**Product**
A ready-built 5-inch FPV quadcopter for freestyle flying, delivered without propellers or battery.

**Who and why**
- Experienced pilots who fly acrobatics around buildings and trees, and want a tuned craft without building one.
- Sold through specialist dealers, who also repair it and stock spares.
- A premium product: flight feel and repair matter more than price, but waste does not sell.

**Volume and maker**
- 300 a year, built by hand in a small drone workshop.
- No moulds or press tools at this volume.
- Structural stock must be what the workshop already holds.

**Performance**
- Six-cell battery, 22.2 V, XT60 plug.
- 16 N of full thrust from each rotor, at 31,000 rpm.
- Carries a 260 g battery and a 100 g action camera through 8 g pull-outs.
- Take-off mass under 900 g.
- Camera view adjustable by hand, at least from 20 to 40 degrees upward.
- Satellite position, to help find or recover a lost craft.

**Size**
- Without propellers and battery it fits a backpack compartment of 250 × 250 × 80 mm.

**Must fit**
- Propellers up to 130 mm, M5 shaft.
- Standard flight electronics: M3 on a 30.5 mm square.
- The digital video set our dealers support, which also carries the pilot's commands: air unit 33.5 × 33.5 × 13 mm, M2 on a 25.5 mm square; camera mount 20 mm wide with two M2 threads a side, lens barrel 20.6 mm wide; two antennas on 3 mm stalks.
- Satellite module on a 20 mm square board.
- Some pilots add their own receiver; its T antenna has a 4 mm sleeve and needs a place.

**Use and repair**
- Outdoors in dry weather, with dust and damp grass.
- Crashes are normal. The craft should survive tumbles on grass and hits on concrete.
- A broken arm must be replaceable with hand tools and no soldering.

**Design reasoning**

**What the flying asks of the frame**

Four rotors at 16 N give 64 N. I estimate 420 g as delivered; with 16 g of propellers, the 260 g battery and 100 g of camera the craft takes off at 796 g, or 7.8 N. Thrust is then 8.2 times weight, too close to the 8 g pull-out to count as shown. In that pull-out the battery and action camera press on their deck with 0.36 × 9.81 × 8 = 28 N; I use 30 N. Each arm must carry 16 N at its end. Crashes load everything harder, but by amounts that I can't put a number on.

**Where the rotors go**

The discs are 130 mm across and the craft must pack within 250 mm. A square X with a 229 mm diagonal puts the motors 162 mm apart each way and leaves a 32 mm lane between left and right discs. A long X, 142 mm wide, leaves only 12 mm. The camera's cage is wider than either lane. I turn the long side across: 180 mm between left and right, 142 mm between front and rear. The lane is 50 mm and the front and rear discs still pass 12 mm apart. The arms then lie 35 degrees off the cross axis.

**Arms that come off**

A frame routed in one piece is lighter and has no joints, but one broken arm scraps it. I use four separate arms between a 3 mm main plate above and a 2.5 mm clamp plate below. A cross-shaped key of the arms' thickness sits in the middle, and each root butts against two of its faces, so an arm can't swing round its screws. Two M3 screws hold each arm: one 81.5 mm from the motor, the other a stack screw. They run into press nuts in the main plate. An arm is flat on both faces, so one shape serves all four corners, two of them turned over.

**Laminate and arm thickness**

Carbon-fibre laminate is the best material for these plates. The workshop holds one laminate, phenolic, and the brief asks for held stock, so I size for that. It does not conduct, so a chafed lead can't short through the frame, and it does not screen the antennas.

The plates' edges leave about 76 mm of arm free. Full thrust gives 16 × 76 = 1,216 N mm; a 12 × 5 mm section has a modulus of 50 mm³, so the stress is 24 MPa, about a fifth of what phenolic bears. At a stiffness of 8 GPa the tip rises 2.3 mm. A 4 mm arm would bear the load at 38 MPa but rise 4.6 mm, so 5 mm it is. Carbon would rise about 0.3 mm. With some 45 g at the tip, the arm's first mode lies just over 60 Hz. That is low, and the flight tune must be softer for it.

All plates are routed from sheet. That needs no tooling, but asks for rounded inner corners and for round reliefs where a square tab enters a slot.

**One post length for stack and nose**

The two circuit boards stand on M3 × 30 screws, whose ends come 19.5 mm above the main plate. The camera's barrel is 20.6 mm wide. A turned aluminium post 21 mm long suits both: six carry the top plate, with 1.5 mm over the screw ends, and a seventh lies across the nose as the chin crossbar. The top plate is one piece, 2.5 mm thick and 130 mm long, from the cage to the tail. With 30 N midway between the middle and tail posts, 60 mm apart, the 14 mm of laminate beside its rear windows sees about 31 MPa. Two 2 mm rubber pads keep the battery level and stop it sliding.

A waist in the top plate's edges holds the pilot's strap, up to 20 mm wide, between the two rows of stack screws. Over the screws it would have only 1.5 mm, and their ends could cut it and drop the pack on someone. The camera's lead runs low there, 3 mm clear of the plate, to let the strap pass.

**A cage that lets the camera tilt**

Two side plates stand on tabs of the main and top plates. Inside them, two 3 mm rails run round the nose, joined by crossbars. Rails and bars meet the ground before most of the camera does. A printed hood would be one piece, but would have to be thick to match them.

The camera hangs on two M2 screws a side: the lower is the pivot, the upper runs in an arc slot of 6 mm radius. The slot's end stops it at 15 degrees; the barrel meets the upper crossbar at 45. Rubber cheeks fill the 3.5 mm between camera and side plate. They are 3.6 mm thick, so they drag a little while the pilot sets the angle, and the screws then clamp it.

**Motors and current**

I buy 2207 outrunners of 1,900 rpm/V and drive the propellers directly. A geared motor would add mass and something to break. At 5.0 mN m per ampere, 45 A gives 0.23 N m, the torque I expect at 31,000 rpm; 0.10 N m is the lasting figure, at 20 A. Each channel of the bought speed controller is rated at 55 A. Two 684 bearings carry each shaft.

Four motors at full throttle draw 180 A, while the XT60 plug is rated at 60 A. A hover takes about 10 A. Full throttle is therefore for seconds only, and the flight controller must be set to take it back after 2 s. There is no fuse.

**Guards, sleeves and clips**

Guards, antenna holder and GPS tray have shapes that a router can't cut, and moulds are ruled out. They and the antenna clips are printed in PA12 nylon. A softer, rubbery print would take blows better, but nylon is the toughest that the shop prints. It stretches little, so every bore that grips a 5 mm post is 4.8 mm with a slit at which it springs open. These bores must be held to ±0.11 mm and pin-gauged.

Each guard cups an arm's tip and has a skid underneath. The skids' soles are level with the heads of the arm screws.

**Leads, antennas and the tail**

Three leads run along each arm in braided sleeve, taped near the root. A 1,000 µF, 35 V capacitor lies behind the stack, tied to the main plate. The video unit takes 10 W; at 12 V that is 0.83 A through a 1 A contact. The GPS plug is of another series than the video plug, so the two can't be swapped.

The GPS sits behind the tail posts. Its tray slopes 20 degrees down to the rear, so the antenna is level when the craft flies 20 degrees nose-down. The video antennas splay outward above it, clear of the discs.

**Assembly and repair**

Nuts and posts go on the main plate first, then key, arms and clamp plate. Guards and motors follow, then the boards, video unit, GPS and antennas. The top plate goes on over the battery leads, and the plug is soldered after that. The cage closes round the camera last. The motor screws are M3 × 10; a 12 mm screw would reach the windings.

The boards are open to damp grass, which the brief names. The two circuit boards and the GPS board therefore need a conformal coat ahead of fitting, with solder pads, sockets, barometer and GPS antenna masked, and the joints must be coated after soldering. The build order has no such steps yet. Later solder repairs take longer.

To change an arm, take off its motor and guard, cut the tape, hold one stack nut while you drive out the arm's two screws from below, and slide the arm out under its leads.

**Check against the brief**

- **Thrust and speed:** the motors have the torque on paper; 16 N at 31,000 rpm is to be tested with propellers.
- **Ready tuned:** open; the tune must be flown, and the arms stiffened if their 60 Hz spoils the feel.
- **Battery and camera at 8 g:** met for the top plate's strength, at about 31 MPa, a quarter of what phenolic bears. Static thrust covers 8 g by only 2 per cent, before the strap's mass, so the pull-out itself is to be tested; if it falls short, the craft must lose mass. The pilot's strap must hold both, as the action camera has no mount of its own; its hold is to be tried, as it sits ahead of the pack's middle. If the camera shifts, it needs a mount.
- **Six-cell battery, XT60:** met in a hover, at about 10 A. Bursts of 180 A through a plug rated at 60 A stay open: the current must be capped, which costs thrust, or the buyer must allow a larger plug. Either is then to be tested.
- **Take-off mass under 900 g:** met by estimate, 796 g; to be weighed.
- **Packed size:** met, about 224 × 229 × 70 mm with the plug on its leads.
- **Camera angle:** met, 15 to 45 degrees by fingertip, once a key has slackened the four camera screws.
- **Propellers, electronics, video set, GPS, T antenna:** met; each has its standard holes or seat, with 12 mm between discs, 21 mm for the barrel, 2.8 mm ribs for the stalks, 20.4 mm for the GPS board and 4.2 mm for the sleeve.
- **Finding a lost craft:** not shown; reception and the position's way to the pilot are to be tested.
- **Arm change without soldering:** met. A new top plate, however, needs the battery plug unsoldered, because the plug won't pass the windows.
- **Crashes:** grass is to be tested. On concrete I count it as missed: phenolic will break in hits that carbon survives. The same routing programs cut carbon sheet, and that is the first change I would make. The workshop holds none, so the buyer must answer before release: may it stock carbon for this craft? Carbon conducts and is heavier, so leads, antennas and the thrust left at 8 g would need checking again. The model still has phenolic plates.
- **No moulds, held stock:** no piece made here needs a mould. Phenolic is held, but the workshop must confirm 2, 2.5, 3 and 5 mm sheet and the aluminium bar.
- **Cost:** not costed; parts and hours at 300 a year must be priced.

Two smaller weak spots remain. The GPS tray is 5 mm off the ground and touches in a landing more than about 6.6 degrees nose-up; it must sit higher. Damp grass and dust can still reach the sockets and the barometer, which the coat must leave bare; they need a vented cover, not drawn so far.

design.py (build123d, millimetres) builds the pieces and their assembly, and ends with product, the parts list, where each made piece names the folder of its shop programs. Its other words: bodies: what moves as one, the first standing still; joins: how the copies of a body hold; joints: a tree, each at 0 in the pose drawn; holds_by: the pair that keeps a setting, or hand, or load; flexible: thin and springy; stops: copies that meet at the end of a range; cables: drawn only; order: each copy with the way it comes from, and how far; show: about six seconds of the product at work; in_place: wound, tied or threaded where it sits; carries: the load of its use; yearly: how many are made in a year; spec: the ratings, loads, sizes and flows of such a product; drives: what moves each axis; tools: tool points with their payload; balances: it walks, flies, swims or balances; tolerances: datums, sizes and fits that matter, by piece. Part 1 of 2:

FILE: design.py
"""5-inch FPV freestyle quadcopter, as delivered: no propellers and no battery. The nose points to -y, the left side to +x."""
import math

from build123d import *


# ---- Layout
MOTOR_X, MOTOR_Y, ARM_ANGLE = 90, 71, 35
CORNERS = {"front left": (1, -1), "rear left": (1, 1), "rear right": (-1, 1), "front right": (-1, -1)}
SIDES = (1, -1)
M3_CLEAR, M2_CLEAR = 3.2, 2.2
PLAY = 0.1  # a side, between routed edges that meet
RELIEF = 2.2  # round corner reliefs of the tab slots
BUTTON_D, BUTTON_H = 5.7, 1.65  # ISO 7380 M3
SUNK_D = 6.72  # ISO 10642 M3
CUP_D, CUP_TOP, CUP_H, CUP_RIM, CUP_FLOOR, CUP_BORE = 8, 6.4, 3, 0.8, 0.5, 5.7  # conical cup washer for the head of an ISO 4762 M3

# ---- Levels
CLAMP_T, ARM_T, MAIN_T, POST_L, TOP_T = 2.5, 5, 3, 21, 2.5
Z_CLAMP = BUTTON_H  # the arm screws' heads are level with the guards' skids
Z_ARM = Z_CLAMP + CLAMP_T
Z_MAIN = Z_ARM + ARM_T
Z_DECK = Z_MAIN + MAIN_T
Z_TOP = Z_DECK + POST_L
Z_ROOF = Z_TOP + TOP_T

# ---- Arms and lower plates. Outlines are corners (x, y, radius); a half outline is mirrored.
STACK = 30.5  # standard flight stack, M3
ARM_W, ARM_BOLT = 12, 81.5  # the outer arm screw lies this far in from the motor
BOLT_X = MOTOR_X - ARM_BOLT * math.cos(math.radians(ARM_ANGLE))
BOLT_Y = MOTOR_Y - ARM_BOLT * math.sin(math.radians(ARM_ANGLE))
MOTOR_PCD, SHAFT_OPENING = 16, 9  # motor foot 16 x 16, M3
ARM_TIP = [(8.2, 4.4, 5), (16.2, 10.2, 0.8), (1.9, 11.8, 4), (-5.6, 18.4, 0.8), (-9.4, ARM_W / 2, 10)]
ARM_FLARE = [(-89.5, -9.4, 1.5), (-68, -ARM_W / 2, 80)]
KEY_SPINE, KEY_BAR, KEY_WINDOWS = (12, 38), (26, 20), [(20, 14), (6, 32)]  # cross that the arm roots butt against
NUT_HOLE, NUT_D, NUT_H = 4.2, 6.3, 1.5  # M3 broaching press nut for laminates
NUT_SHANK, NUT_BITE = 1.5, 0.08  # its knurl, 4.7 over the teeth, cuts its own splines in the plate
POSTS = {"front": (8.5, -28), "middle": (11, 29.5), "tail": (9, 89.5)}
POST_D, THREAD_L, M3_CORE, BREAK = 5, 8.5, 2.5, 0.3
CLAMP_HALF = [(9, -19.5, 8), (25, -31.5, 5), (31, -24, 4), (17.5, -9, 18), (17.5, 9, 18), (31, 24, 4), (25, 31.5, 5), (9, 19.5, 8)]
STACK_WINDOW = (22, 22, 4)  # through both lower plates: cooling air for the speed controller

# ---- Camera cage; its plates are drawn in (y, z)
BAY, RAIL_T, SIDE_T, BRACE_T, BAR_D = POST_L, 3, 2.5, 2, 7  # a post serves as the chin crossbar
X_RAIL = BAY / 2
X_SIDE = X_RAIL + RAIL_T
X_BRACE = X_SIDE + SIDE_T
X_SEAT = X_SIDE + 0.04  # the main and top plates stand this proud, so that the cage screws draw the side plates hard against them
TOP_PLAY = 0.25  # over and under the top plate's tabs: the main plate's tabs alone set the cage's height
BAR_TOP, BAR_REAR, BAR_NOSE, BAR_CHIN = (-58, 49), (-34.2, 40), (-81.7, 17.4), (-70.8, 12.6)
EYE_R = CUP_D / 2
MAIN_TAB, MAIN_SHOULDER, TOP_TAB, TOP_SHOULDER = (-61.5, -51.5), -43, (-36, -28), -22
SIDE_OUTLINE = [(-66, 5.6, 8), (-41.5, 5.6, 2), (-39, 7.5, 0.6), (-39, Z_MAIN - PLAY, 0.4), (MAIN_SHOULDER - PLAY, Z_MAIN - PLAY, 0),
                (MAIN_SHOULDER - PLAY, Z_DECK + PLAY, 0), (-34, Z_DECK + PLAY, 0.6), (-33.5, 23, 16), (TOP_SHOULDER - PLAY, 32, 1), (TOP_SHOULDER - PLAY, 36, 1),
                (-36.5, 46.5, 4), (-41, 39, 4), (-52, 43, 6), (-54.5, 54, 3.8), (-63.4, 52, 3.8), (-58.8, 40, 25), (-59.6, 27, 16), (-68, 18.5, 12), (-77, 15, 0.8), (-77, 12.3, 0.8)]
SIDE_WINDOWS = [[(-67.2, 15, 1.1), (-58.8, 23.8, 2), (-54.5, 24, 1.1), (-52.8, 21.5, 1.1), (-52.8, 14.4, 1.1), (-58, 14.2, 2), (-59.5, 15, 2)],
                [(-49.4, 14.2, 1.1), (-49.4, 20.8, 1.1), (-43, 24, 1.1), (-38.4, 18.6, 1.1), (-46, 14.2, 1.1)],
                [(-42.4, 28.2, 1.1), (-32.4, 27.6, 1.1), (-36.5, 21.5, 1.1)],
                [(-56, 38.8, 1.1), (-39.2, 34.8, 1.1), (-39.2, 30.8, 1.1), (-43.5, 31.2, 3), (-48, 34.6, 4), (-53.5, 34.8, 1.1)]]
TIE_HOLE, TIE_HOLE_D = (-37.5, 15.4), 2.5
RAIL_OUTLINE = [(-86.5, 15.7, 3.5), (-79.6, 29.2, 30), (-75.9, 35.5, 1.2), (-75.8, 37.4, 0.4), (-74, 38.2, 1.2), (-58, 54.1, 3.5), (-52.9, 49, 3.5),
                (-56.8, 45.1, 3.5), (-60.4, 45.7, 2), (-72.5, 33.6, 40), (-79, 19.9, 1.2), (-66.2, 14.5, 3.4), (-69, 8, 3.4)]
BRACE_WAIST = 1.6  # the brace's lower edge, below the line of its eyes

# ---- Camera (O4 Pro): built level, lens toward -y, origin on its tilt axis
PIVOT, SLOT_R, SLOT_END = (-52, 26.3), 6, 68
TILT, TILT_MIN, TILT_MAX = 30, 15, 45
CAMERA_W, CAMERA_H, CAMERA_THREAD = 20, 23, 3  # the 20 mm mount of an FPV camera, two M2 a side
CAMERA_BACK, CAMERA_NECK, CAMERA_FRONT, LENS_DROP = 2.5, 9.5, 23.3, 3.2  # from the tilt axis; the lens looks out below it
LENS_W, BEZEL_D, GLASS_D, GLASS_RING_D, GLASS_SUNK, GLASS_SEAT = 20.6, 18.8, 16, 14.8, 0.5, 2
BARREL = [(CAMERA_NECK, CAMERA_W, CAMERA_H, 7), (15, LENS_W, CAMERA_H, 10.2), (CAMERA_FRONT - 1.3, LENS_W, CAMERA_H, 10.2), (CAMERA_FRONT, LENS_W - 0.2, LENS_W, 10.1)]  # ahead, wide, high, corner
CAMERA_TOP, CAMERA_BOTTOM = CAMERA_H / 2 - LENS_DROP, -CAMERA_H / 2 - LENS_DROP
CAMERA_SIDE = [(CAMERA_BACK, CAMERA_TOP, 1.5), (-CAMERA_NECK, CAMERA_TOP, 0), (-CAMERA_NECK, CAMERA_BOTTOM, 0), (CAMERA_BACK, CAMERA_BOTTOM, 5)]
INSERT_SQUEEZE, INSERT_HOLE = 0.1, 2.8
INSERT_T = X_SIDE - CAMERA_W / 2 + INSERT_SQUEEZE  # 3.6 mm sheet with its adhesive

# ---- Main plate, top plate and pads
VIDEO_Y, VIDEO_HOLES, VIDEO_W, VIDEO_H = 64, 25.5, 33.5, 13  # O4 Pro air unit, M2
MAIN_HALF = [(X_SEAT, -64.5, 1), (X_SEAT, MAIN_TAB[0], 0), (X_BRACE, MAIN_TAB[0], 0.4), (X_BRACE, MAIN_TAB[1], 0.4), (X_SEAT, MAIN_TAB[1], 0),
             (X_SEAT, MAIN_SHOULDER, 0), (X_BRACE, MAIN_SHOULDER, 0.4), (X_BRACE, -30.5, 7), (32, -30, 5), (18.8, -5, 15), (18.8, 5, 15), (32, 29, 5), (21, 30, 3),
             (18.6, 42, 6), (21, 48.5, 4), (16, 53.5, 3), (15.5, 74, 6), (16.8, 79.5, 3), (13, 83, 4), (14, 94, 4.2), (5, 94, 3), (0, 90, 4)]
MAIN_WINDOWS = [[(2.2, 36.5, 1.5), (11.4, 43.5, 1.5), (8.5, 50.5, 1.5), (2.2, 50.5, 1.5)],
                [(2.2, 55, 1.5), (10.5, 58, 1.5), (10.5, 70, 1.5), (2.2, 76, 1.5)],  # cooling air for the video unit
                [(1.8, -58, 1.5), (8.5, -54, 1.5), (8.5, -40, 1.5), (1.8, -35, 1.5)]]
SPARE_M3, SPARE_M2 = (15.5, 47.8), (15.3, 35.5)
TIE_WINDOW_Y, TIE_WINDOW = 31.5, (15, 4, 1.5)
TAB_END = TOP_TAB[1] - RELIEF / 2  # the tab's round root lies within its slot, clear of the countersink
TOP_HALF = [(X_BRACE, TOP_TAB[0], 0.4), (X_BRACE, TAB_END, 0.4), (X_SEAT, TAB_END, RELIEF / 2), (X_SEAT, TOP_SHOULDER, 0), (15.6, TOP_SHOULDER, 0.5), (15.6, -20, 3), (18.8, -16, 2),  # the waist holds a 20 mm strap between the two rows of stack screws
            (18.8, -12.6, 1), (16, -11, 1.5), (16, 11, 1.5), (18.8, 12.6, 1), (19.2, 35.8, 1), (15.5, 41, 6), (11.8, 79, 2), (9, 82.5, 1.5), (14.2, 86, 3), (13.4, 93.8, 4), (6.4, 93.8, 3), (0, 88, 6)]
WINDOW_FRONT = [(2.3, 14.3, 1.5), (11.4, 8, 1.5), (11.4, 23.8, 1.5), (6, 26.4, 1.5), (2.3, 23.2, 1.5)]
WINDOW_MIDDLE = [(2.3, 30.2, 1.5), (2.3, 41, 1.5), (9.8, 46.6, 1.5), (12, 35.2, 1.5), (7, 33.6, 1.5)]
WINDOW_REAR = [(2.2, 45.6, 1.5), (2.2, 72, 1.5), (7.8, 72, 1.5), (9.6, 50, 1.5)]
PAD_T = 2  # both pads: the pack lies level on them
PAD_HALF = [(0, 12.2, 1), (15.3, 3.6, 1), (15.3, 26, 0.6), (11.6, 25.4, 0.6), (11.4, 8, 1.5), (2.3, 14.3, 1.5), (2.3, 23.2, 1.5), (7, 28.2, 0.6), (2.3, 30.2, 1), (2.3, 41, 1.5),
            (9.8, 46.6, 1.5), (12, 35, 2), (15.5, 32.4, 0.6), (18.3, 35.8, 0.6), (14.7, 40.5, 6), (11.2, 78.5, 0.6), (8.4, 78.5, 0.6), (8.2, 68, 6), (9.6, 50, 1.5), (2.2, 45.6, 1.5), (2.2, 66, 3), (0, 73, 0.6)]
NOSE_PAD_HALF = [(9, -22, 1.5), (9, -17.5, 2), (2.7, -7.8, 2)]

# ---- Printed pieces
GUARD_HALF = [(10.4, 3.8, 5), (22, 11.7, 1.6), (2.8, 14, 3), (-6.4, 22.6, 1.6), (-11.2, 7.9, 10), (-20, 7.9, 0.8)]
GUARD_H, GUARD_FLOOR, GUARD_PLAY, GUARD_EDGE, GUARD_OPENING = 8.5, 2, 0.2, 0.5, 6
GUARD_SEAT = 1  # what is left of the floor under the motor screws' heads
SKID_D, SOLE_D = 20, 9.4  # the craft lands on a skid under each guard
GRIP, LEAD_IN = 0.2, 0.5  # a bore is this much tighter than what it holds, and springs open at its slit
GRIP_BAND = 0.11  # either way: the printer's offset is set on a first piece, and these bores are pin-gauged
SLIT, SLIT_TURN = 0.8, 15  # a sleeve's slit looks inward and this far forward
SLEEVE_D, SLEEVE_BORE = 8.6, POST_D - GRIP
HOLDER_H, TUBE_D, TUBE_L = 7, 6.4, 10
HOLDER_NOTCH = (8, 4.6, 4.6)  # the antennas' leads leave by it
ANTENNA_MOUTH, ANTENNA_SPLAY, ANTENNA_RISE = (7.4, 100.2, 37.2), 33.5, 43
STALK_D, STALK_L, STALK_IN, CAP_D, CAP_L, CAP_SEAM, CAP_FLUTES = 3, 23, 8, 13.5, 15, 4, 4
STALK_BORE, STALK_BORE_L = 2.85, 13  # right through: it passes the lead's MHF I plug, 2.8 over its corners
STALK_SOCKET, RIB_BORE, RIB_ARC, RIB_L = 3.8, STALK_D - GRIP, 45, 4.5  # three ribs grip the stalk where its tube is slit
TRAY_AT, TRAY_SLOPE, TRAY_W, TRAY_H, TRAY_FLOOR, TRAY_RING_H = (101, 20.5), 20, 24, 7.5, 1.5, 6
TRAY_GAP, TRAY_LEDGE, TRAY_PLAY, TRAY_LIP = 7, 1.5, 0.2, (0.5, 8)  # way for the lead; the GPS snaps in between ledge and lips
TRAY_WALL, LIP_LAND = 1.5, 0.2  # the side walls spring, and a pad under each lip centres the board
GPS_W, GPS_T, GPS_SUNK, PATCH_W, PATCH_H, PATCH_Z = 20, 1.2, 1.2, 15, 4, 0.6
CLIP_W, CLIP_X, CLIP_D, CLIP_EYE, CLIP_BORE = 5, 5, 7.4, (-5.9, -5.8), 4.2  # the eye takes the 4 mm sleeve of a T antenna

# ---- Motor 2207: origin on its foot
BELL_D, RIM_Z, BELL_TOP, SHAFT_TOP, SPOKES = 28.6, 15.8, 18.7, 33.5, 6
BASE_D, BASE_H, TUBE_OD = 23, 3.6, 10.6
STATOR_D, STATOR_H, STATOR_Z, TEETH, TOOTH_W = 22, 7, 6.8, 12, 1.6
POLES, AIR_GAP, FLUX_BORE = 14, 0.25, 26
BEARING_BORE, BEARING_D, BEARING_W, BEARING_Z = 4, 9, 4, (3, 10.4)  # 684ZZ
PROP_NUT_H, HUB_RINGS = 7, (3.1, 3.9)  # the rings grip the propeller's hub
BELL_TURN = {"front left": 0, "rear left": 0, "rear right": 30, "front right": 5}

# ---- Motor leads, measured in from the motor along the arm
LEAD_D, LEAD_PITCH, BRAID_W, BRAID_H = 1.8, 1.85, 8.8, 3.4
BRAID, SHRINK_L, TAPE_AT, TAPE_W, TAPE_T = (14, 71.5), 9, 63.5, 8, 0.3

# ---- Stack
BOARD_T, GROMMET_HOLE, GROMMET_D, GROMMET_SHORT, GROMMET_LONG = 1.6, 4, 6, 1, 3.4
Z_ESC = Z_DECK + NUT_H + GROMMET_SHORT
Z_FC = Z_ESC + BOARD_T + 2 * GROMMET_LONG
ESC_HALF = [(20, -21.5, 2), (20, -16.5, 1), (22.5, -15, 1), (22.5, 15, 1), (20, 16.5, 1), (20, 20.5, 2), (10.5, 20.5, 1), (10.5, 26, 1.5)]
FC_HALF = [(19.4, -19.4, 3), (19.4, -11.6, 1), (17, -11.6, 1), (17, -9.4, 1), (19.4, -9.4, 1), (19.4, 9.4, 1), (17, 9.4, 1), (17, 11.6, 1), (19.4, 11.6, 1), (19.4, 19.4, 3)]
PHASE_X, PHASE_YS, PHASE_PAD_SIZE = 20.5, (2.5, 7.5, 12.5), (4, 3.6)
BATTERY_PAD, BATTERY_PAD_SIZE, BATTERY_LEAD_D = (7, 22.5), (5, 5.5), 3.4
ESC_PARTS = [((3.3, 3.3, 1), (32.2, 4.1, 2, 6)), ((1.3, 2, 1.3), (25, 4.1, 2, 6)), ((4, 4, 0.9), (8.4, 12.3, 2, 2))]  # size and grid, on both faces: switches, capacitors, chips
CAN_D, CAN_L, CAN_END, CAN_PITCH, CAN_PIN, CAN_LEG = 10, 20, (2, 38.5), 5, 0.6, (2, -3)  # capacitor, across the frame with its vent to the open right side
CAN_PIN_Y, CAN_HOLE = 24, 1.2  # where its two soft leads enter the board
TIE_X, TIE_W, TIE_T, TIE_HEAD, TIE_RIB = -5.5, 2.5, 1, 4.5, 6.6
SH_6, SH_8, GH_6 = (8, 4.25, 2.9), (10, 4.25, 2.9), (10.75, 4.05, 4.25)  # sockets: JST SH, 1 mm pitch, and JST GH, 1.25 mm pitch
PLUG_OUT, PLUG_GRIP, WIRE_D = 2, 0.06, 0.7
ESC_SOCKET_Y, FC_SOCKET_Y, VIDEO_SOCKET_X, GPS_SOCKET_X = -20.8, 18.8, 5.6, -5.7  # mouths
USB_X, USB_PEG, USB_PEG_D = -15.7, (2.605, 2.89), 0.65  # USB-C socket GCT USB4110 on the right edge
PLUG_AT, PLUG_AIM, PLUG_ACROSS, XT60_PITCH = (-31.3, 114.7, 50), (-0.6, 0.8, -0.05), (0.5, 0.5, 0.7), 7.2

BOTTOM = (Align.CENTER, Align.CENTER, Align.MIN)


# ---- Sketch helpers
def outline(corners, plane=Plane.XY):
    """The face inside corners (x, y, radius)."""
    with BuildSketch(plane) as sketch:
        with BuildLine():
            FilletPolyline(*[c[:2] for c in corners], radius=[c[2] for c in corners], close=True)
        make_face()
    return sketch.sketch


def flipped(corners):
    return [(-x, y, r) for x, y, r in reversed(corners) if x]


def whole(half):
    """A half outline and its mirror image across the y axis."""
    return half + flipped(half)


def about_x(half):
    """A half outline and its mirror image across the x axis."""
    return [(x, -y, r) for x, y, r in reversed(half)] + half


def pair(x, y):
    return [(x, y), (-x, y)]


def square(side, y=0):
    return pair(side / 2, y - side / 2) + pair(side / 2, y + side / 2)


def turned(points):
    """The section (r, z) of a round piece."""
    return outline([(r, z, 0) for r, z in points], Plane.XZ)


def on_arm(x, y):
    """A place on the frame, as the rear left arm sees it from its motor."""
    c, s = math.cos(math.radians(ARM_ANGLE)), math.sin(math.radians(ARM_ANGLE))
    return (x - MOTOR_X) * c + (y - MOTOR_Y) * s, (y - MOTOR_Y) * c - (x - MOTOR_X) * s


def on_slot(degrees):
    """Where the camera's upper screw stands at a tilt."""
    return PIVOT[0] + SLOT_R * math.sin(math.radians(degrees)), PIVOT[1] + SLOT_R * math.cos(math.radians(degrees))


def tilt_slot(width):
    with BuildSketch() as sketch:
        with BuildLine():
            arc = ThreePointArc(on_slot(TILT_MIN), on_slot(TILT_MAX), on_slot(SLOT_END))
        SlotArc(arc, width)
    return sketch.sketch


ARM_SCREWS = pair(BOLT_X, -BOLT_Y) + pair(BOLT_X, BOLT_Y)
STACK_SCREWS = square(STACK)
POST_PLACES = [p for x, y in POSTS.values() for p in pair(x, y)]
VIDEO_SCREWS = square(VIDEO_HOLES, VIDEO_Y)
MOTOR_SCREWS = square(MOTOR_PCD / math.sqrt(2))


# ---- Routed plates
def make_arm():
    """One arm serves all four corners: two of them are turned over."""
    x, y = KEY_SPINE[0] / 2 + PLAY, KEY_BAR[1] / 2 + PLAY
    heel = on_arm(x, y)[0] + (ARM_W / 2 - on_arm(x, y)[1]) * math.tan(math.radians(ARM_ANGLE))
    root = [(heel, ARM_W / 2, 1), (*on_arm(x, y), 2.5), (*on_arm(STACK / 2 + 1, y), 2)]
    with BuildPart() as arm:
        extrude(outline(about_x(ARM_TIP) + root + ARM_FLARE), ARM_T, dir=(0, 0, 1))
        with Locations(*MOTOR_SCREWS, (-ARM_BOLT, 0), on_arm(STACK / 2, STACK / 2)):
            Hole(M3_CLEAR / 2)
        Hole(SHAFT_OPENING / 2)
    return arm.part


def make_arm_key():
    (a, b), (c, d) = [(w / 2, h / 2) for w, h in (KEY_SPINE, KEY_BAR)]
    with BuildPart() as key:
        with BuildSketch():
            add(outline(whole([(a, -b, 2), (a, -d, 2), (c, -d, 2), (c, d, 2), (a, d, 2), (a, b, 2)])))
            for window in KEY_WINDOWS:
                RectangleRounded(*window, 2, mode=Mode.SUBTRACT)
        extrude(amount=ARM_T)
    return key.part


def make_clamp_plate():
    with BuildPart() as plate:
        with BuildSketch():
            add(outline(whole(CLAMP_HALF)))
            RectangleRounded(*STACK_WINDOW, mode=Mode.SUBTRACT)
        extrude(amount=CLAMP_T)
        with Locations(*ARM_SCREWS, *STACK_SCREWS):
            Hole(M3_CLEAR / 2)
    return plate.part


def make_main_plate():
    with BuildPart() as plate:
        with BuildSketch():
            add(outline(whole(MAIN_HALF)))
            for window in MAIN_WINDOWS:
                add([outline(window), outline(flipped(window))], mode=Mode.SUBTRACT)
            RectangleRounded(*STACK_WINDOW, mode=Mode.SUBTRACT)
            with Locations((0, TIE_WINDOW_Y)):
                RectangleRounded(*TIE_WINDOW, mode=Mode.SUBTRACT)
            with Locations(*[p for y in (MAIN_TAB[0] - RELIEF / 2, MAIN_TAB[1] + RELIEF / 2, MAIN_SHOULDER - RELIEF / 2) for p in pair(X_SEAT, y)]):
                Circle(RELIEF / 2, mode=Mode.SUBTRACT)
        extrude(amount=MAIN_T)
        with Locations(*ARM_SCREWS, *STACK_SCREWS):
            Hole(NUT_HOLE / 2)
        with Locations(*POST_PLACES, *pair(*SPARE_M3)):
            Hole(M3_CLEAR / 2)
        with Locations(*VIDEO_SCREWS, *pair(*SPARE_M2)):
            Hole(M2_CLEAR / 2)
    return plate.part


def make_top_plate():
    with BuildPart() as plate:
        with BuildSketch():
            add(outline(whole(TOP_HALF)))
            for window in (WINDOW_FRONT, WINDOW_MIDDLE, WINDOW_REAR):
                add([outline(window), outline(flipped(window))], mode=Mode.SUBTRACT)
            with Locations(*pair(X_SIDE + 0.6, TOP_SHOULDER - RELIEF / 2 + 0.2)):
                Circle(RELIEF / 2 + 0.1, mode=Mode.SUBTRACT)
        extrude(amount=TOP_T)
        with Locations(*[(x, y, TOP_T) for x, y in POST_PLACES]):
            CounterSinkHole(M3_CLEAR / 2, SUNK_D / 2, counter_sink_angle=90)
    return plate.part


def make_cage_side_plate():
    with BuildPart() as plate:
        with BuildSketch():
            add(outline(SIDE_OUTLINE))
            add([outline(window) for window in SIDE_WINDOWS] + [tilt_slot(M2_CLEAR)], mode=Mode.SUBTRACT)
            for (y0, y1), z0, z1, play in ((MAIN_TAB, Z_MAIN, Z_DECK, PLAY), (TOP_TAB, Z_TOP, Z_ROOF, TOP_PLAY)):
                with Locations(((y0 + y1) / 2, (z0 + z1) / 2)):
                    Rectangle(y1 - y0 + 2 * PLAY, z1 - z0 + 2 * play, mode=Mode.SUBTRACT)
                    with GridLocations(y1 - y0 + 2 * PLAY - RELIEF, 0, 2, 1):
                        SlotCenterToCenter(z1 - z0 + 2 * play, RELIEF, rotation=90, mode=Mode.SUBTRACT)
            with Locations((MAIN_SHOULDER - PLAY + RELIEF / 2, Z_MAIN + MAIN_T / 2)):
                SlotCenterToCenter(MAIN_T + 2 * PLAY, RELIEF, rotation=90, mode=Mode.SUBTRACT)
        extrude(amount=SIDE_T)
        with Locations(BAR_TOP, BAR_REAR, BAR_CHIN):
            Hole(M3_CLEAR / 2)
        with Locations(PIVOT):
            Hole(M2_CLEAR / 2)
        with Locations(TIE_HOLE):
            Hole(TIE_HOLE_D / 2)
    return plate.part


def make_cage_rail():
    with BuildPart() as rail:
        extrude(outline(RAIL_OUTLINE), RAIL_T, dir=(0, 0, 1))
        with Locations(BAR_TOP, BAR_NOSE, BAR_CHIN):
            Hole(M3_CLEAR / 2)
    return rail.part


def make_cage_brace():
    """Along x from the eye of the top crossbar."""
    span = math.dist(BAR_TOP, BAR_REAR)
    with BuildPart() as brace:
        with BuildSketch():
            with Locations((span / 2, 0)):
                SlotCenterToCenter(span, 2 * EYE_R)
            add(outline([(0, -2 * EYE_R, 0), (6, -BRACE_WAIST, 3), (span - 6, -BRACE_WAIST, 3), (span, -2 * EYE_R, 0)]), mode=Mode.SUBTRACT)
        extrude(amount=BRACE_T)
        with Locations((0, 0), (span, 0)):
            Hole(M3_CLEAR / 2)
    return brace.part


# ---- Turned posts and crossbars, tapped M3 at both ends
def standoff(d, length):
    with BuildPart() as bar:
        Cylinder(d / 2, length, align=BOTTOM)
        chamfer(bar.edges().filter_by(GeomType.CIRCLE), BREAK)
        Hole(M3_CORE / 2)
        with Locations((0, 0, 0), (0, 0, length - THREAD_L)):
            Cylinder(1.5, THREAD_L, align=BOTTOM, mode=Mode.SUBTRACT)
    return bar.part


def make_post():
    return standoff(POST_D, POST_L)


def make_crossbar():
    return standoff(BAR_D, BAY)


def make_rear_crossbar():
    return standoff(POST_D, 2 * X_SIDE)


# ---- Rubber sheet
def make_battery_pad():
    with BuildPart() as pad:
        extrude(outline(whole(PAD_HALF)), PAD_T, dir=(0, 0, 1))
    return pad.part


def make_nose_pad():
    with BuildPart() as pad:
        extrude(outline(whole(NOSE_PAD_HALF)), PAD_T, dir=(0, 0, 1))
    return pad.part


def make_camera_insert():
    """A cheek that fills the room between the camera's side and the cage."""
    with BuildPart() as insert:
        extrude(outline([(y, z, max(r, 1)) for y, z, r in CAMERA_SIDE]), INSERT_T, dir=(0, 0, 1))
        with Locations((0, 0), (0, SLOT_R)):
            Hole(INSERT_HOLE / 2)
    return insert.part


# ---- Printed pieces
def split_bore(d, length, slit_length):
    """What is cut out for a bore that grips: a lead-in at z = 0, and a slit toward +x."""
    with BuildPart() as bore:
        revolve(turned([(0, 0), (d / 2 + LEAD_IN, 0), (d / 2, LEAD_IN), (d / 2, length), (0, length)]), Axis.Z)
        Box(d / 2 + 2.2, SLIT, slit_length, align=(Align.MIN, Align.CENTER, Align.MIN))
    return bore.part


TAIL_SLEEVES = [Location((side * POSTS["tail"][0], 0), -90 - side * (90 - SLIT_TURN)) for side in SIDES]


def make_motor_guard():
    with BuildPart() as guard:
        extrude(outline(about_x(GUARD_HALF)), GUARD_H, dir=(0, 0, 1))
        fillet(guard.edges().group_by(Axis.Z)[-1], GUARD_EDGE)
        with BuildSketch(Plane.XY.offset(GUARD_FLOOR)):
            add(outline(about_x(ARM_TIP + [(-30, ARM_W / 2, 1)])))
            offset(amount=GUARD_PLAY)
        extrude(amount=GUARD_H, dir=(0, 0, 1), mode=Mode.SUBTRACT)
        with Locations((0, 0, GUARD_FLOOR + ARM_T - GUARD_PLAY)):
            Cylinder(BASE_D / 2 + 0.3, GUARD_H, align=BOTTOM, mode=Mode.SUBTRACT)  # room for the motor's foot
        revolve(turned([(0, 0), (SKID_D / 2, 0), (SOLE_D / 2, GUARD_FLOOR - Z_ARM), (0, GUARD_FLOOR - Z_ARM)]), Axis.Z)
        with BuildSketch(Plane.XY.offset(GUARD_FLOOR - GUARD_SEAT)):
            with Locations(*MOTOR_SCREWS):
                Circle(BUTTON_D / 2 + 0.2)
        extrude(amount=-Z_ARM, mode=Mode.SUBTRACT)
        with Locations(*MOTOR_SCREWS):
            Hole(M3_CLEAR / 2 + 0.1)
        Hole(GUARD_OPENING / 2)
    return guard.part


def antenna_plane(side, origin=(0, 0, 0)):
    """At the mouth of an antenna tube, z along the stalk."""
    splay, rise = math.radians(ANTENNA_SPLAY), math.radians(ANTENNA_RISE)
    mouth = Vector(side * ANTENNA_MOUTH[0], *ANTENNA_MOUTH[1:]) - Vector(origin)
    return Plane(mouth, z_dir=(side * math.sin(splay) * math.cos(rise), math.cos(splay) * math.cos(rise), math.sin(rise)))


HOLDER_AT = (0, POSTS["tail"][1], Z_TOP - HOLDER_H)


def stalk_socket():
    """What is cut out for an antenna: a ribbed socket with a slit toward +x, a cone that seats the stalk's end, and the way for its lead."""
    r, crest, way = STALK_SOCKET / 2, RIB_BORE / 2, STALK_BORE / 2
    cone = [(radius, STALK_IN + STALK_D / 2 - radius) for radius in (r, way)]
    with BuildPart() as rib:
        revolve(turned([(r + LEAD_IN, 0), (crest, 2 * LEAD_IN), (crest, RIB_L), (r + LEAD_IN, RIB_L)]), Axis.Z, RIB_ARC)
    with BuildPart() as socket:
        revolve(turned([(0, 0), (r, 0), *cone, (way, STALK_BORE_L), (0, STALK_BORE_L)]), Axis.Z)
        Box(TUBE_D / 2 + LEAD_IN, SLIT, STALK_IN, align=(Align.MIN, Align.CENTER, Align.MIN))
        with PolarLocations(0, 3, 60 - RIB_ARC / 2):
            add(rib.part, mode=Mode.SUBTRACT)
    return socket.part


def make_antenna_holder():
    x, mouths = POSTS["tail"][0], [antenna_plane(side, HOLDER_AT) for side in SIDES]
    with BuildPart() as holder:
        with BuildSketch():
            with Locations(*TAIL_SLEEVES):
                Circle(SLEEVE_D / 2)
            add(outline(whole([(x, 0.5, 0), (x, 3.5, 0), (5, 7.5, 2)])))
        extrude(amount=HOLDER_H, dir=(0, 0, 1))
        with BuildSketch(*mouths):
            Circle(TUBE_D / 2)
        extrude(amount=-TUBE_L)
        Box(*HOLDER_NOTCH, align=(Align.CENTER, Align.MIN, Align.MIN), mode=Mode.SUBTRACT)
        with Locations(*TAIL_SLEEVES):
            add(split_bore(SLEEVE_BORE, HOLDER_H, HOLDER_H), mode=Mode.SUBTRACT)
        with Locations(*[Plane(mouth.origin, x_dir=(0, 0, -1), z_dir=-mouth.z_dir) for mouth in mouths]):
            add(stalk_socket(), mode=Mode.SUBTRACT)  # slit on the underside
    return holder.part


TRAY_FOOT = (0, POSTS["tail"][1], Z_DECK)


def tray_plane(origin=(0, 0, 0)):
    """In the middle of the tray's rim."""
    front = Location(Vector(0, *TRAY_AT) - Vector(origin), (-TRAY_SLOPE, 0, 0))
    return Plane(front * Pos(0, TRAY_W / 2, 0))


def tray_profile():
    """Corners (y, z): along the underside from the rings to the tail, then back along the top."""
    rim, r = tray_plane(TRAY_FOOT), SLEEVE_D / 2 + 0.7
    box = [rim.from_local_coords((0, end * TRAY_W / 2, z)) for end, z in ((-1, -TRAY_H), (1, -TRAY_H), (1, 0), (-1, 0))]
    return [(-r, 0), (r, 0), *[(p.Y, p.Z) for p in box], (r, TRAY_RING_H), (-r, TRAY_RING_H)]


def tray_pocket():
    """What is cut out for the GPS and its lead. Slits in the floor let the side walls bow as the board passes their lips."""
    seat, (lip, lip_l), down = GPS_W + 2 * TRAY_PLAY, TRAY_LIP, (Align.CENTER, Align.CENTER, Align.MAX)
    wall, edge, catch, ledge = TRAY_W / 2 - TRAY_WALL, GPS_W / 2, TRAY_PLAY - GPS_SUNK, -GPS_SUNK - GPS_T
    barb = [(wall, 0), (seat / 2, 0), (edge - lip, catch + LIP_LAND), (edge - lip, catch), (edge, catch), (edge, ledge - TRAY_PLAY), (wall, ledge - 1)]
    with BuildPart() as pocket:
        Box(2 * wall, seat, -ledge, align=down)
        Box(2 * wall, GPS_W - 2 * TRAY_LEDGE, TRAY_H - TRAY_FLOOR, align=down)
        Box(TRAY_GAP + 0.4, TRAY_W / 2 + TRAY_GAP, TRAY_H - TRAY_FLOOR, align=(Align.CENTER, Align.MAX, Align.MAX))
        with Locations(*pair(wall - SLIT / 2, 0)):
            Box(SLIT, seat, TRAY_H, align=down)
        for side in SIDES:
            extrude(outline([(side * x, z, 0) for x, z in barb], Plane.XZ), lip_l / 2, both=True, mode=Mode.SUBTRACT)
    return tray_plane(TRAY_FOOT) * pocket.part


def make_gps_tray():
    x = POSTS["tail"][0]
    with BuildPart() as tray:
        with BuildSketch():
            add(outline(whole([(TRAY_GAP / 2, 10, 1), (TRAY_GAP / 2, 4, 3), (x - 2, 0, 0), (x + 2, 0, 0), (x + 2, 5, 8), (TRAY_W / 2, 10, 8), (TRAY_W / 2, 2 * TRAY_W, 0)])))
            with Locations(*TAIL_SLEEVES):
                Circle(SLEEVE_D / 2)
        extrude(amount=TRAY_W, both=True)
        extrude(outline([(y, z, 0) for y, z in tray_profile()], Plane.YZ), TRAY_W, both=True, mode=Mode.INTERSECT)
        add(tray_pocket(), mode=Mode.SUBTRACT)
        with Locations(*TAIL_SLEEVES):
            add(split_bore(SLEEVE_BORE, TRAY_RING_H, TRAY_RING_H), mode=Mode.SUBTRACT)
    return tray.part


def make_antenna_clip():
    """A link with two eyes. One grips the chin crossbar; the other stays empty until the pilot adds a receiver with its T antenna."""
    with BuildPart() as clip:
        with BuildSketch():
            SlotCenterPoint((CLIP_EYE[0] / 2, CLIP_EYE[1] / 2), (0, 0), CLIP_D)
        extrude(amount=CLIP_W)
        with Locations(CLIP_EYE):
            Hole(CLIP_BORE / 2)
        with Locations(Rot(0, 0, -SLIT_TURN)):
            add(split_bore(SLEEVE_BORE, CLIP_W, CLIP_W), mode=Mode.SUBTRACT)  # slit toward the rear
    return clip.part


# ---- Flight controller, the bare board
def make_flight_controller():
    with BuildPart() as board:
        extrude(outline(whole(FC_HALF)), BOARD_T, dir=(0, 0, 1))
        with Locations(*STACK_SCREWS):
            Hole(GROMMET_HOLE / 2)
        with Locations(*[(USB_X + USB_PEG[0], side * USB_PEG[1]) for side in SIDES]):
            Hole(USB_PEG_D / 2)
    return board.part


# ---- Bought: speed controller
CAN_PINS = pair(CAN_PITCH / 2, CAN_PIN_Y)
PHASE_PADS = [(sx * PHASE_X, sy * y) for sx, sy in CORNERS.values() for y in PHASE_YS]


def make_speed_controller():
    with BuildPart() as board:
        with BuildSketch():
            add(outline(whole(ESC_HALF)))
            for places, size in ((PHASE_PADS, PHASE_PAD_SIZE), (pair(*BATTERY_PAD), BATTERY_PAD_SIZE)):
                with Locations(*places):
                    Rectangle(*size, mode=Mode.SUBTRACT)
        extrude(amount=BOARD_T, dir=(0, 0, 1))
        for (width, length, height), grid in ESC_PARTS:
            with Locations((0, 0, BOARD_T / 2)), GridLocations(*grid):
                Box(width, length, BOARD_T + 2 * height)
        with Locations(*STACK_SCREWS):
            Hole(GROMMET_HOLE / 2)
        with Locations(*CAN_PINS):
            Hole(CAN_HOLE / 2)
    return board.part


def solder_pad(size):
    """Gilt copper on both faces, plated through."""
    with BuildPart() as pad:
        Box(*size, BOARD_T, align=BOTTOM)
    return pad.part


# ---- Bought: motor
def make_motor_base():
    top = BEARING_Z[1] + BEARING_W
    with BuildPart() as base:
        with BuildSketch():
            Circle(BASE_D / 2)
            with PolarLocations(BASE_D / 2, 4):
                RectangleRounded(10.4, 6.2, 1.5, mode=Mode.SUBTRACT)
        extrude(amount=BASE_H)
        Cylinder(TUBE_OD / 2, top, align=BOTTOM)
        Cylinder(TUBE_OD / 2 + 0.8, STATOR_Z, align=BOTTOM)
        Hole(BEARING_D / 2 - 0.6)
        Cylinder(BEARING_D / 2, BEARING_Z[0] + BEARING_W, align=BOTTOM, mode=Mode.SUBTRACT)
        with Locations((0, 0, BEARING_Z[1])):
            Cylinder(BEARING_D / 2, BEARING_W, align=BOTTOM, mode=Mode.SUBTRACT)
        with Locations(*MOTOR_SCREWS):
            Hole(1.5)
    return base.part


def make_motor_stator():
    with BuildPart() as core:
        with BuildSketch(Plane.XY.offset(STATOR_Z)):
            Circle(STATOR_D / 2)
            Circle(STATOR_D / 2 - 0.6, mode=Mode.SUBTRACT)
            with PolarLocations(STATOR_D / 2, TEETH, 180 / TEETH):
                Rectangle(3, 1.4, mode=Mode.SUBTRACT)
            with PolarLocations(8.3, TEETH):
                Rectangle(4.6, TOOTH_W)
            Circle(6.5)
            Circle(TUBE_OD / 2, mode=Mode.SUBTRACT)
        extrude(amount=STATOR_H)
    return core.part


def make_motor_windings():
    middle = STATOR_Z + STATOR_H / 2
    with BuildPart() as coil:
        for k, width in enumerate((3.3, 3.9, 4.5)):
            with BuildSketch(Plane.YZ.offset(6.7 + 1.1 * k)):
                with Locations((0, middle)):
                    RectangleRounded(width, STATOR_H + 2.2 + 0.4 * k, 1.5)
            extrude(amount=0.9)
        with BuildSketch(Plane.YZ.offset(6.7)):
            with Locations((0, middle)):
                RectangleRounded(2.8, STATOR_H + 1.4, 1)
        extrude(amount=3)
        with Locations((8, 0, middle)):
            Box(6, TOOTH_W, STATOR_H, mode=Mode.SUBTRACT)
    with BuildPart() as windings:
        with PolarLocations(0, TEETH):
            add(coil.part)
        revolve(turned([(6.9, 5.3), (7.4, 5.3), (7.4, 6), (6.9, 6)]), Axis.Z)  # links between the coils
        with Locations((-8.4, 0, 0.6)):
            Box(2.6, 3 * LEAD_PITCH, 4.9, align=BOTTOM)  # the three tails
    return windings.part


def make_motor_magnets():
    with BuildPart() as magnets:
        with BuildSketch(Plane.XY.offset(STATOR_Z)):
            Circle(FLUX_BORE / 2 - 0.15)
            with PolarLocations(STATOR_D / 2 + 1, POLES):
                Rectangle(3, 1, mode=Mode.SUBTRACT)
            Circle(STATOR_D / 2 + AIR_GAP, mode=Mode.SUBTRACT)
        extrude(amount=STATOR_H)
        revolve(turned([(FLUX_BORE / 2 - 0.2, STATOR_Z), (FLUX_BORE / 2, STATOR_Z), (FLUX_BORE / 2, STATOR_Z + STATOR_H), (FLUX_BORE / 2 - 0.2, STATOR_Z + STATOR_H)]), Axis.Z)  # bond layer
    return magnets.part


def ring(outside, bore, height, z=0):
    with BuildPart() as part:
        with BuildSketch(Plane.XY.offset(z)):
            Circle(outside / 2)
            Circle(bore / 2, mode=Mode.SUBTRACT)
        extrude(amount=height)
    return part.part


def make_motor_flux_ring():
    with BuildPart() as flux_ring:
        revolve(turned([(FLUX_BORE / 2, STATOR_Z), (BELL_D / 2, STATOR_Z), (BELL_D / 2, RIM_Z - 1.2), (FLUX_BORE / 2, RIM_Z)]), Axis.Z)
    return flux_ring.part


def make_motor_magnet_lip():
    with BuildPart() as lip:
        revolve(turned([(12, 4.9), (BELL_D / 2 - 0.5, 4.9), (BELL_D / 2, 5.4), (BELL_D / 2, STATOR_Z), (12, STATOR_Z)]), Axis.Z)
    return lip.part


def make_motor_bell():
    r, z = FLUX_BORE / 2, STATOR_Z + STATOR_H
    with BuildPart() as bell:
        revolve(turned([(2.5, 15), (4.5, 15), (5.5, 15.8), (11, 15.6), (12.4, z), (r, z), (r, RIM_Z), (BELL_D / 2, RIM_Z - 1.2), (BELL_D / 2, RIM_Z - 0.9),
                        (12.4, 17), (5.2, 18.2), (4.4, BELL_TOP), (2.5, BELL_TOP)]), Axis.Z)
        with BuildSketch(Plane.XY.offset(z + 0.7)):
            with PolarLocations(0, SPOKES, 180 / SPOKES):
                add(outline(about_x([(15, 2.6, 0), (10.8, 4.6, 0.8), (5.6, 2.4, 1), (4, 0.9, 0.5)])))
        extrude(amount=5, mode=Mode.SUBTRACT)
        with BuildSketch(Plane.XY.offset(z)):
            with PolarLocations(0, SPOKES, 180 / SPOKES):
                add(outline(about_x([(12, 2.4, 0.8), (10.4, 3.8, 0.8), (6, 1.5, 0.8)])))
        extrude(amount=1, mode=Mode.SUBTRACT)
        with BuildSketch(Plane.XY.offset(16.5)):
            with PolarLocations(0, SPOKES):
                add(outline([(6, 0, 0), (12.6, -0.8, 0), (12.6, 0.8, 0)]))  # groove along each spoke
        extrude(amount=3, mode=Mode.SUBTRACT)
        for radius in HUB_RINGS:
            revolve(turned([(radius - 0.25, BELL_TOP), (radius, BELL_TOP - 0.25), (radius + 0.25, BELL_TOP)]), Axis.Z, mode=Mode.SUBTRACT)
    return bell.part


def make_motor_shaft():
    r, shoulder, foot = BEARING_BORE / 2, BEARING_Z[1] + BEARING_W, BEARING_Z[0] - 1.3
    with BuildPart() as shaft:
        revolve(turned([(1.5, foot), (r, foot), (r, shoulder), (2.5, shoulder), (2.5, SHAFT_TOP - 0.4), (2.1, SHAFT_TOP), (1.3, SHAFT_TOP), (1.3, foot + 5), (1.5, foot + 5)]), Axis.Z)
    return shaft.part


def make_bearing_outer_ring():
    return ring(BEARING_D, 5.8, BEARING_W)


def make_bearing_inner_ring():
    return ring(5.6, BEARING_BORE, BEARING_W)


def make_motor_washer():
    return ring(5.6, BEARING_BORE, 0.3, BEARING_Z[0] - 0.3)


def make_motor_o_ring():
    with BuildPart() as o_ring:
        with Locations((0, 0, BEARING_Z[0] - 0.8)):
            Torus(BEARING_BORE / 2 + 0.5, 0.5)
    return o_ring.part


def make_motor_shaft_screw():
    foot = BEARING_Z[0] - 1.3
    with BuildPart() as screw:
        revolve(turned([(0, foot - 1.3), (2.6, foot - 1.3), (2.9, foot - 1), (2.9, foot), (1.5, foot), (1.5, foot + 4), (0, foot + 4)]), Axis.Z)
        with BuildSketch():
            RegularPolygon(1, 6, major_radius=False)
        extrude(amount=foot, mode=Mode.SUBTRACT)
    return screw.part


# ---- Bought: video set, GPS, plugs
def lens_plane(ahead):
    """Square to the lens axis, this far in front of the tilt axis."""
    return Plane((0, -ahead, -LENS_DROP), x_dir=(1, 0, 0), z_dir=(0, -1, 0))


def make_camera():
    with BuildPart() as camera:
        with BuildSketch(lens_plane(-CAMERA_BACK)):
            RectangleRounded(CAMERA_W, CAMERA_H, 1.5)
        extrude(amount=CAMERA_BACK + CAMERA_NECK)
        extrude(outline(CAMERA_SIDE, Plane.YZ), CAMERA_W, both=True, mode=Mode.INTERSECT)
        for ahead, *section in BARREL:
            with BuildSketch(lens_plane(ahead)):
                RectangleRounded(*section)
        loft(ruled=True)
        recess = turned([(0, 0), (BEZEL_D / 2, 0), (GLASS_D / 2, -GLASS_SUNK), (GLASS_D / 2, -GLASS_SEAT), (0, -GLASS_SEAT)])
        revolve(lens_plane(CAMERA_FRONT) * recess, Axis((0, 0, -LENS_DROP), (0, 1, 0)), mode=Mode.SUBTRACT)
        with BuildSketch(Plane.XY.offset(CAMERA_TOP - 0.5)):
            with Locations((0, -CAMERA_NECK - 2.5)):
                SlotOverall(3.2, 1.8)  # status light
        extrude(amount=2, mode=Mode.SUBTRACT)
        for side in SIDES:
            with Locations(*[Location((side * CAMERA_W / 2, 0, z), (0, 90, 0)) for z in (0, SLOT_R)]):
                Cylinder(1, 2 * CAMERA_THREAD, mode=Mode.SUBTRACT)
    return camera.part


def make_camera_lens():
    """The domed front glass in its retaining ring; z along the lens axis from the camera's face."""
    r, ring_r = GLASS_D / 2, GLASS_RING_D / 2
    with BuildPart() as lens:
        with BuildSketch(Plane.XZ):
            with BuildLine():
                Polyline((0, 0.6), (0, -GLASS_SEAT), (r, -GLASS_SEAT), (r, -GLASS_SUNK), (ring_r, -GLASS_SUNK), (ring_r, -GLASS_SUNK - 0.3))
                TangentArc((0, 0.6), (ring_r, -GLASS_SUNK - 0.3), tangent=(1, 0))
            make_face()
        revolve(axis=Axis.Z)
    return lens.part


def make_video_unit():
    with BuildPart() as unit:
        with BuildSketch():
            RectangleRounded(VIDEO_W, VIDEO_W, 3.5)
        extrude(amount=VIDEO_H)
        chamfer(unit.edges().group_by(Axis.Z)[-1], 0.8)
        for side in SIDES:
            with BuildSketch(Plane.YZ.offset(side * VIDEO_W / 2)):
                with Locations((0, 8)), GridLocations(1.6, 0, 16, 1):
                    Rectangle(0.8, 5.5)  # cooling slots
                with Locations((0, 2.5)):
                    SlotOverall(9, 3.2)  # USB-C on the left, card slot on the right
                    SlotOverall(6.6, 0.8, mode=Mode.SUBTRACT)
            extrude(amount=1.5, both=True, mode=Mode.SUBTRACT)
        with BuildSketch(Plane.XZ.offset(VIDEO_W / 2)):
            with Locations(*pair(9.5, 6)), GridLocations(1.6, 0, 3, 1):
                Rectangle(0.8, 5.5)
        extrude(amount=-1.5, mode=Mode.SUBTRACT)
        with BuildSketch():
            with Locations((0, -7.8), (0, 7.8)), GridLocations(0, 2.4, 1, 2):
                Rectangle(VIDEO_W, 1.2)  # cooling ribs of the underside
            with GridLocations(2.4, 0, 8, 1):
                Rectangle(1.2, VIDEO_W)
        extrude(amount=0.8, mode=Mode.SUBTRACT)
        with BuildSketch(Plane.XY.offset(VIDEO_H)):
            RectangleRounded(VIDEO_W - 2.2, VIDEO_W - 2.2, 2.4)  # seam of the lid
            RectangleRounded(VIDEO_W - 2.7, VIDEO_W - 2.7, 2.15, mode=Mode.SUBTRACT)
            with Locations(*square(VIDEO_HOLES)):
                Circle(2.2)  # sunk case screws
                Circle(1.8, mode=Mode.SUBTRACT)
                RegularPolygon(0.8, 6)
        extrude(amount=-1, mode=Mode.SUBTRACT)
        with Locations(*square(VIDEO_HOLES)):
            Cylinder(1, 4, align=BOTTOM, mode=Mode.SUBTRACT)
    return unit.part


def make_antenna():
    r, z = CAP_D / 2, STALK_L + 2.5
    with BuildPart() as antenna:
        revolve(outline([(0, -STALK_IN, 0), (STALK_D / 2, -STALK_IN, 0), (STALK_D / 2, STALK_L - 1, 0), (2, STALK_L - 1, 0), (2, STALK_L, 0), (2.8, STALK_L, 0.3), (2.8, z, 0),
                         (r - 0.7, z, 1), (r, z + CAP_SEAM, 0), (r - 0.7, z + CAP_L, 0.8), (0, z + CAP_L, 0)], Plane.XZ), Axis.Z)
        with BuildSketch(Plane.XY.offset(z + CAP_SEAM)):
            Circle(r + 1)
            Circle(r - 0.3, mode=Mode.SUBTRACT)  # seam between cap and foot
        extrude(amount=0.15, both=True, mode=Mode.SUBTRACT)
        with BuildSketch(Plane.XY.offset(z + CAP_SEAM + 2)):
            with PolarLocations(r + 3.3, CAP_FLUTES):
                Circle(4)
        extrude(amount=CAP_L, mode=Mode.SUBTRACT)
    return antenna.part


def make_gps_board():
    with BuildPart() as board:
        with BuildSketch(Plane.XY.offset(-GPS_SUNK)):
            RectangleRounded(GPS_W, GPS_W, 1)
        extrude(amount=-GPS_T)
        with BuildSketch(Plane.XY.offset(-GPS_SUNK - GPS_T)):
            Rectangle(14, 14)  # shield can and socket
        extrude(amount=-3.2)
    return board.part


def make_gps_receiver():
    with BuildPart() as receiver:
        with Locations((0, 0, -GPS_SUNK)):
            Box(PATCH_W - 1, PATCH_W - 1, GPS_SUNK, align=BOTTOM)
        Box(PATCH_W + 1, PATCH_W + 1, PATCH_Z, align=BOTTOM)
    return receiver.part


def make_gps_patch():
    with BuildPart() as patch:
        with BuildSketch(Plane.XY.offset(PATCH_Z)):
            RectangleRounded(PATCH_W, PATCH_W, 1)
        extrude(amount=PATCH_H)
        chamfer(patch.edges().group_by(Axis.Z)[-1], 0.3)
    return patch.part

def make_gps_electrode():
    with BuildPart() as electrode:
        with Locations((0, 0, PATCH_Z + PATCH_H)):
            Box(PATCH_W - 4, PATCH_W - 4, 0.1, align=BOTTOM)
            with Locations((0, -1)):
                Cylinder(1, 0.5, align=BOTTOM)
    return electrode.part


def xt60_section(grow, z):
    w, h = 7.8 + grow, 4 + grow
    return outline(about_x([(w, h, 0.6), (2.6 - w, h, 0.6), (-w, h - 2.6, 0.6)]), Plane.XY.offset(z))


def xt60_tongues():
    """The cover's two pointed tongues, which lie in the plug's broad faces."""
    with BuildPart() as tongues:
        for side in SIDES:
            extrude(outline([(-4, 9, 0), (4, 9, 0), (0, 11.5, 1)], Plane.XZ.offset(side * 3.9)), 0.5, both=True)
    return tongues.part


def make_battery_plug():
    with BuildPart() as plug:
        extrude(xt60_section(0, 9), 13, dir=(0, 0, 1))
        extrude(xt60_section(0.4, 9), 1.5, dir=(0, 0, 1))
        extrude(xt60_section(-0.9, 14), 8, dir=(0, 0, 1), mode=Mode.SUBTRACT)
        add(xt60_tongues(), mode=Mode.SUBTRACT)
        with Locations(*[(x, y, 3) for x, y in pair(XT60_PITCH / 2, 0)]):
            Cylinder(1.75, 18, align=BOTTOM)
    return plug.part


def make_battery_plug_cover():
    with BuildPart() as cover:
        for z, width, height in ((0, 14.6, 7.8), (9, 16, 8.8)):
            with BuildSketch(Plane.XY.offset(z)):
                RectangleRounded(width, height, 3.4)
        loft()
        add(xt60_tongues())
        with BuildSketch():
            SlotCenterToCenter(XT60_PITCH, 5.4)
        extrude(amount=9, mode=Mode.SUBTRACT)
        with Locations(*[(0, side * 4.8, 4.5) for side in SIDES]), Locations((0, 0, -1.6), (0, 0, 0), (0, 0, 1.6)):
            Box(9, 2, 0.7, mode=Mode.SUBTRACT)  # grip grooves
    return cover.part


CAN_LEG_ENDS = [(CAN_END[0] + CAN_LEG[0], CAN_END[1] + CAN_LEG[1], CAN_D / 2 - side * CAN_PITCH / 2) for side in SIDES]


def make_capacitor():
    """Lies along x on the main plate; its legs turn forward to take the soft leads."""
    with BuildPart() as can:
        with BuildSketch(Plane.YZ.offset(CAN_END[0])):
            with Locations((CAN_END[1], CAN_D / 2)):
                Circle(CAN_D / 2)
        extrude(amount=-CAN_L)
        fillet(can.edges().filter_by(GeomType.CIRCLE), 0.6)
        for x, y, z in CAN_LEG_ENDS:
            with BuildLine():
                leg = FilletPolyline((CAN_END[0] - 0.5, CAN_END[1], z), (x, CAN_END[1], z), (x, y, z), radius=1)
            with BuildSketch(Plane(leg @ 0, z_dir=leg % 0)):
                Circle(CAN_PIN / 2)
            sweep()
    return can.part


def make_capacitor_tie():
    """Round the can and the rib of the main plate under it."""
    front, y, r, plane = TIE_WINDOW_Y + TIE_WINDOW[1] / 2, CAN_END[1], CAN_D / 2, Plane.YZ.offset(TIE_X)
    with BuildSketch() as bundle:
        with Locations((y, r)):
            Circle(r)
        Polygon((front, -MAIN_T), (front + TIE_RIB, -MAIN_T), (y + r - 0.7, r - 2.5), (front, r), align=None)
    with BuildPart() as tie:
        with BuildSketch(plane):
            add(bundle.sketch)
            offset(amount=TIE_T)
        extrude(amount=TIE_W / 2, both=True)
        with Locations((TIE_X, front - TIE_HEAD / 2, r - 1)):
            Box(TIE_HEAD, TIE_HEAD - 1, TIE_HEAD - 1)
        extrude(plane * bundle.sketch, TIE_W, both=True, mode=Mode.SUBTRACT)
    return tie.part


def jst_socket(width, depth, height):
    """Origin under the middle of its mouth, which looks to +y."""
    with BuildPart() as socket:
        Box(width, depth, height, align=(Align.CENTER, Align.MAX, Align.MIN))
        with Locations((0, 0, 0.5)):
            Box(width - 1.4, 3, height - 1, align=(Align.CENTER, Align.MAX, Align.MIN), mode=Mode.SUBTRACT)
    return socket.part


def jst_plug(width, depth, height):
    with BuildPart() as plug:
        with Locations((0, 0, 0.5)):
            Box(width - 1.4 + PLUG_GRIP, 3, height - 1, align=(Align.CENTER, Align.MAX, Align.MIN))
        with Locations((0, 0, 0.2)):
            Box(width - 0.2, PLUG_OUT, height - 0.3, align=(Align.CENTER, Align.MIN, Align.MIN))
    return plug.part


def make_solder_joint():
    with BuildPart() as joint:
        revolve(outline([(0, 0, 0), (1.5, 0, 0), (1.5, 1.8, 1.3), (0, 1.8, 0)], Plane.XZ), Axis.Z)
    return joint.part


# ---- Bought: sleeving, along -x from the motor on the arm's top face
def flat_tube(start, end, inset):
    with BuildPart() as tube:
        with BuildSketch(Plane.YZ.offset(-end)):
            with Locations((0, BRAID_H / 2)):
                SlotOverall(BRAID_W - 2 * inset, BRAID_H - 2 * inset)
        extrude(amount=end - start)
    return tube.part


def make_lead_sleeve():
    start, end = BRAID[0] + SHRINK_L, BRAID[1] - SHRINK_L
    with BuildPart() as sleeve:
        add([flat_tube(start, end, 0), flat_tube(*BRAID, 0.3)])
        add(flat_tube(*BRAID, 0.6), mode=Mode.SUBTRACT)
        with BuildSketch(Plane.XY.offset(BRAID_H)):
            for row in (-1, 0, 1):
                with Locations((-(start + TAPE_AT - TAPE_W / 2) / 2, 1.7 * row)), GridLocations(2, 0, 17, 1):
                    Rectangle(2, 0.5, rotation=30 if row else -30)  # the weave
        extrude(amount=-0.25, mode=Mode.SUBTRACT)
    return sleeve.part


def make_shrink_tube():
    with BuildPart() as tube:
        add(flat_tube(0, SHRINK_L, 0))
        add(flat_tube(0, SHRINK_L, 0.3), mode=Mode.SUBTRACT)
    return tube.part


def make_tape_wrap():
    plane = Plane.YZ.offset(-TAPE_AT)
    with BuildPart() as tape:
        for grow, mode in ((TAPE_T, Mode.ADD), (0, Mode.SUBTRACT)):
            half = [(ARM_W / 2 + grow, -ARM_T - grow, grow), (ARM_W / 2 + grow, grow / 2, grow), (BRAID_W / 2 + grow / 2, BRAID_H + grow, 1.5 + grow)]
            extrude(outline(whole(half), plane), TAPE_W / 2, both=True, mode=mode)
    return tape.part


# ---- Bought: fasteners
def screw(head, d, length, key, top):
    with BuildPart() as part:
        revolve(outline([(0, -length, 0), (d / 2 - 0.3, -length, 0), (d / 2, 0.3 - length, 0), *head, (0, top, 0)], Plane.XZ), Axis.Z)
        with BuildSketch(Plane.XY.offset(top)):
            RegularPolygon(key / 2, 6, major_radius=False)
        extrude(amount=-1.1, mode=Mode.SUBTRACT)
    return part.part


def make_button_screw(length):
    return screw([(1.5, 0, 0), (BUTTON_D / 2, 0, 0), (BUTTON_D / 2, 0.4, 0), (1.9, BUTTON_H, 1.4)], 3, length, 2, BUTTON_H)


def make_countersunk_screw(length):
    return screw([(1.5, 1.5 - SUNK_D / 2, 0), (SUNK_D / 2, 0, 0)], 3, length, 2, 0)


CAP_HEADS = {2: (3.8, 1.5), 3: (5.5, 2.5)}  # ISO 4762: head and key


def make_cap_screw(d, length):
    head, key = CAP_HEADS[d]
    return screw([(d / 2, 0, 0), (head / 2, 0, 0), (head / 2, d, d / 10)], d, length, key, d)


def make_cup_washer():
    with BuildPart() as washer:
        revolve(turned([(M3_CLEAR / 2, 0), (CUP_D / 2, 0), (CUP_D / 2, CUP_RIM), (CUP_TOP / 2, CUP_H), (CUP_BORE / 2, CUP_H),
                        (CUP_BORE / 2, CUP_FLOOR), (M3_CLEAR / 2, CUP_FLOOR)]), Axis.Z)
    return washer.part


def make_press_nut():
    with BuildPart() as nut:
        r = (NUT_HOLE + NUT_BITE) / 2
        revolve(turned([(1.5, -NUT_SHANK), (r - BREAK, -NUT_SHANK), (r, BREAK - NUT_SHANK), (r, 0), (NUT_D / 2, 0), (NUT_D / 2, NUT_H), (1.5, NUT_H)]), Axis.Z)
    return nut.part


def lock_nut(d, flats, hexagon, height, flange=0):
    with BuildPart() as nut:
        with BuildSketch():
            RegularPolygon(flats / 2, 6, major_radius=False)
        extrude(amount=hexagon)
        revolve(turned([(0, 0), (flats, 0), (flats, hexagon - flats / 4), (flats / 2, hexagon), (0, hexagon)]), Axis.Z, mode=Mode.INTERSECT)
        revolve(outline([(0, 0, 0), (flats / 2 - 0.15, 0, 0), (flats / 2 - 0.15, height, 0.7), (0, height, 0)], Plane.XZ), Axis.Z)
        if flange:
            revolve(turned([(0, 0), (flange / 2, 0), (flange / 2, 0.8), (flats / 2 - 0.2, 1.6), (0, 1.6)]), Axis.Z)
        with Locations((0, 0, height - 0.3)):
            Cylinder(flats / 2 - 1, 0.3, align=BOTTOM, mode=Mode.SUBTRACT)  # the nylon insert lies under the rolled rim
        Hole(d / 2)
    return nut.part


def make_propeller_nut():
    return lock_nut(5, 8, 4.6, PROP_NUT_H, flange=10.6)


def make_stack_nut():
    return lock_nut(3, 5.5, 2.4, 4)


def make_grommet():
    """The board lies on z = 0; the long flange is uppermost."""
    r, waist = GROMMET_D / 2, GROMMET_HOLE / 2
    with BuildPart() as grommet:
        revolve(outline([(1.5, -GROMMET_SHORT, 0), (r, -GROMMET_SHORT, 0.3), (r, 0, 0), (waist, 0, 0), (waist, BOARD_T, 0), (r, BOARD_T, 0),
                         (r, BOARD_T + GROMMET_LONG, 0.5), (1.5, BOARD_T + GROMMET_LONG, 0)], Plane.XZ), Axis.Z)
    return grommet.part


# ---- Places
OVER = Rot(180, 0, 0)


def tip(corner, z=Z_MAIN):
    """At a motor's axis, x outward along its arm."""
    sx, sy = CORNERS[corner]
    return Location((sx * MOTOR_X, sy * MOTOR_Y, z), (0, 0, sy * (ARM_ANGLE if sx > 0 else 180 - ARM_ANGLE)))


def rotor_at(corner):
    return tip(corner) * Rot(0, 0, BELL_TURN[corner])


def arm_at(corner):
    return tip(corner, Z_ARM) if math.prod(CORNERS[corner]) > 0 else tip(corner) * OVER


def upright(side, x, thickness):
    """For a cage plate whose inner face stands x from the middle."""
    return Location(Plane.YZ.offset(x if side > 0 else -x - thickness))
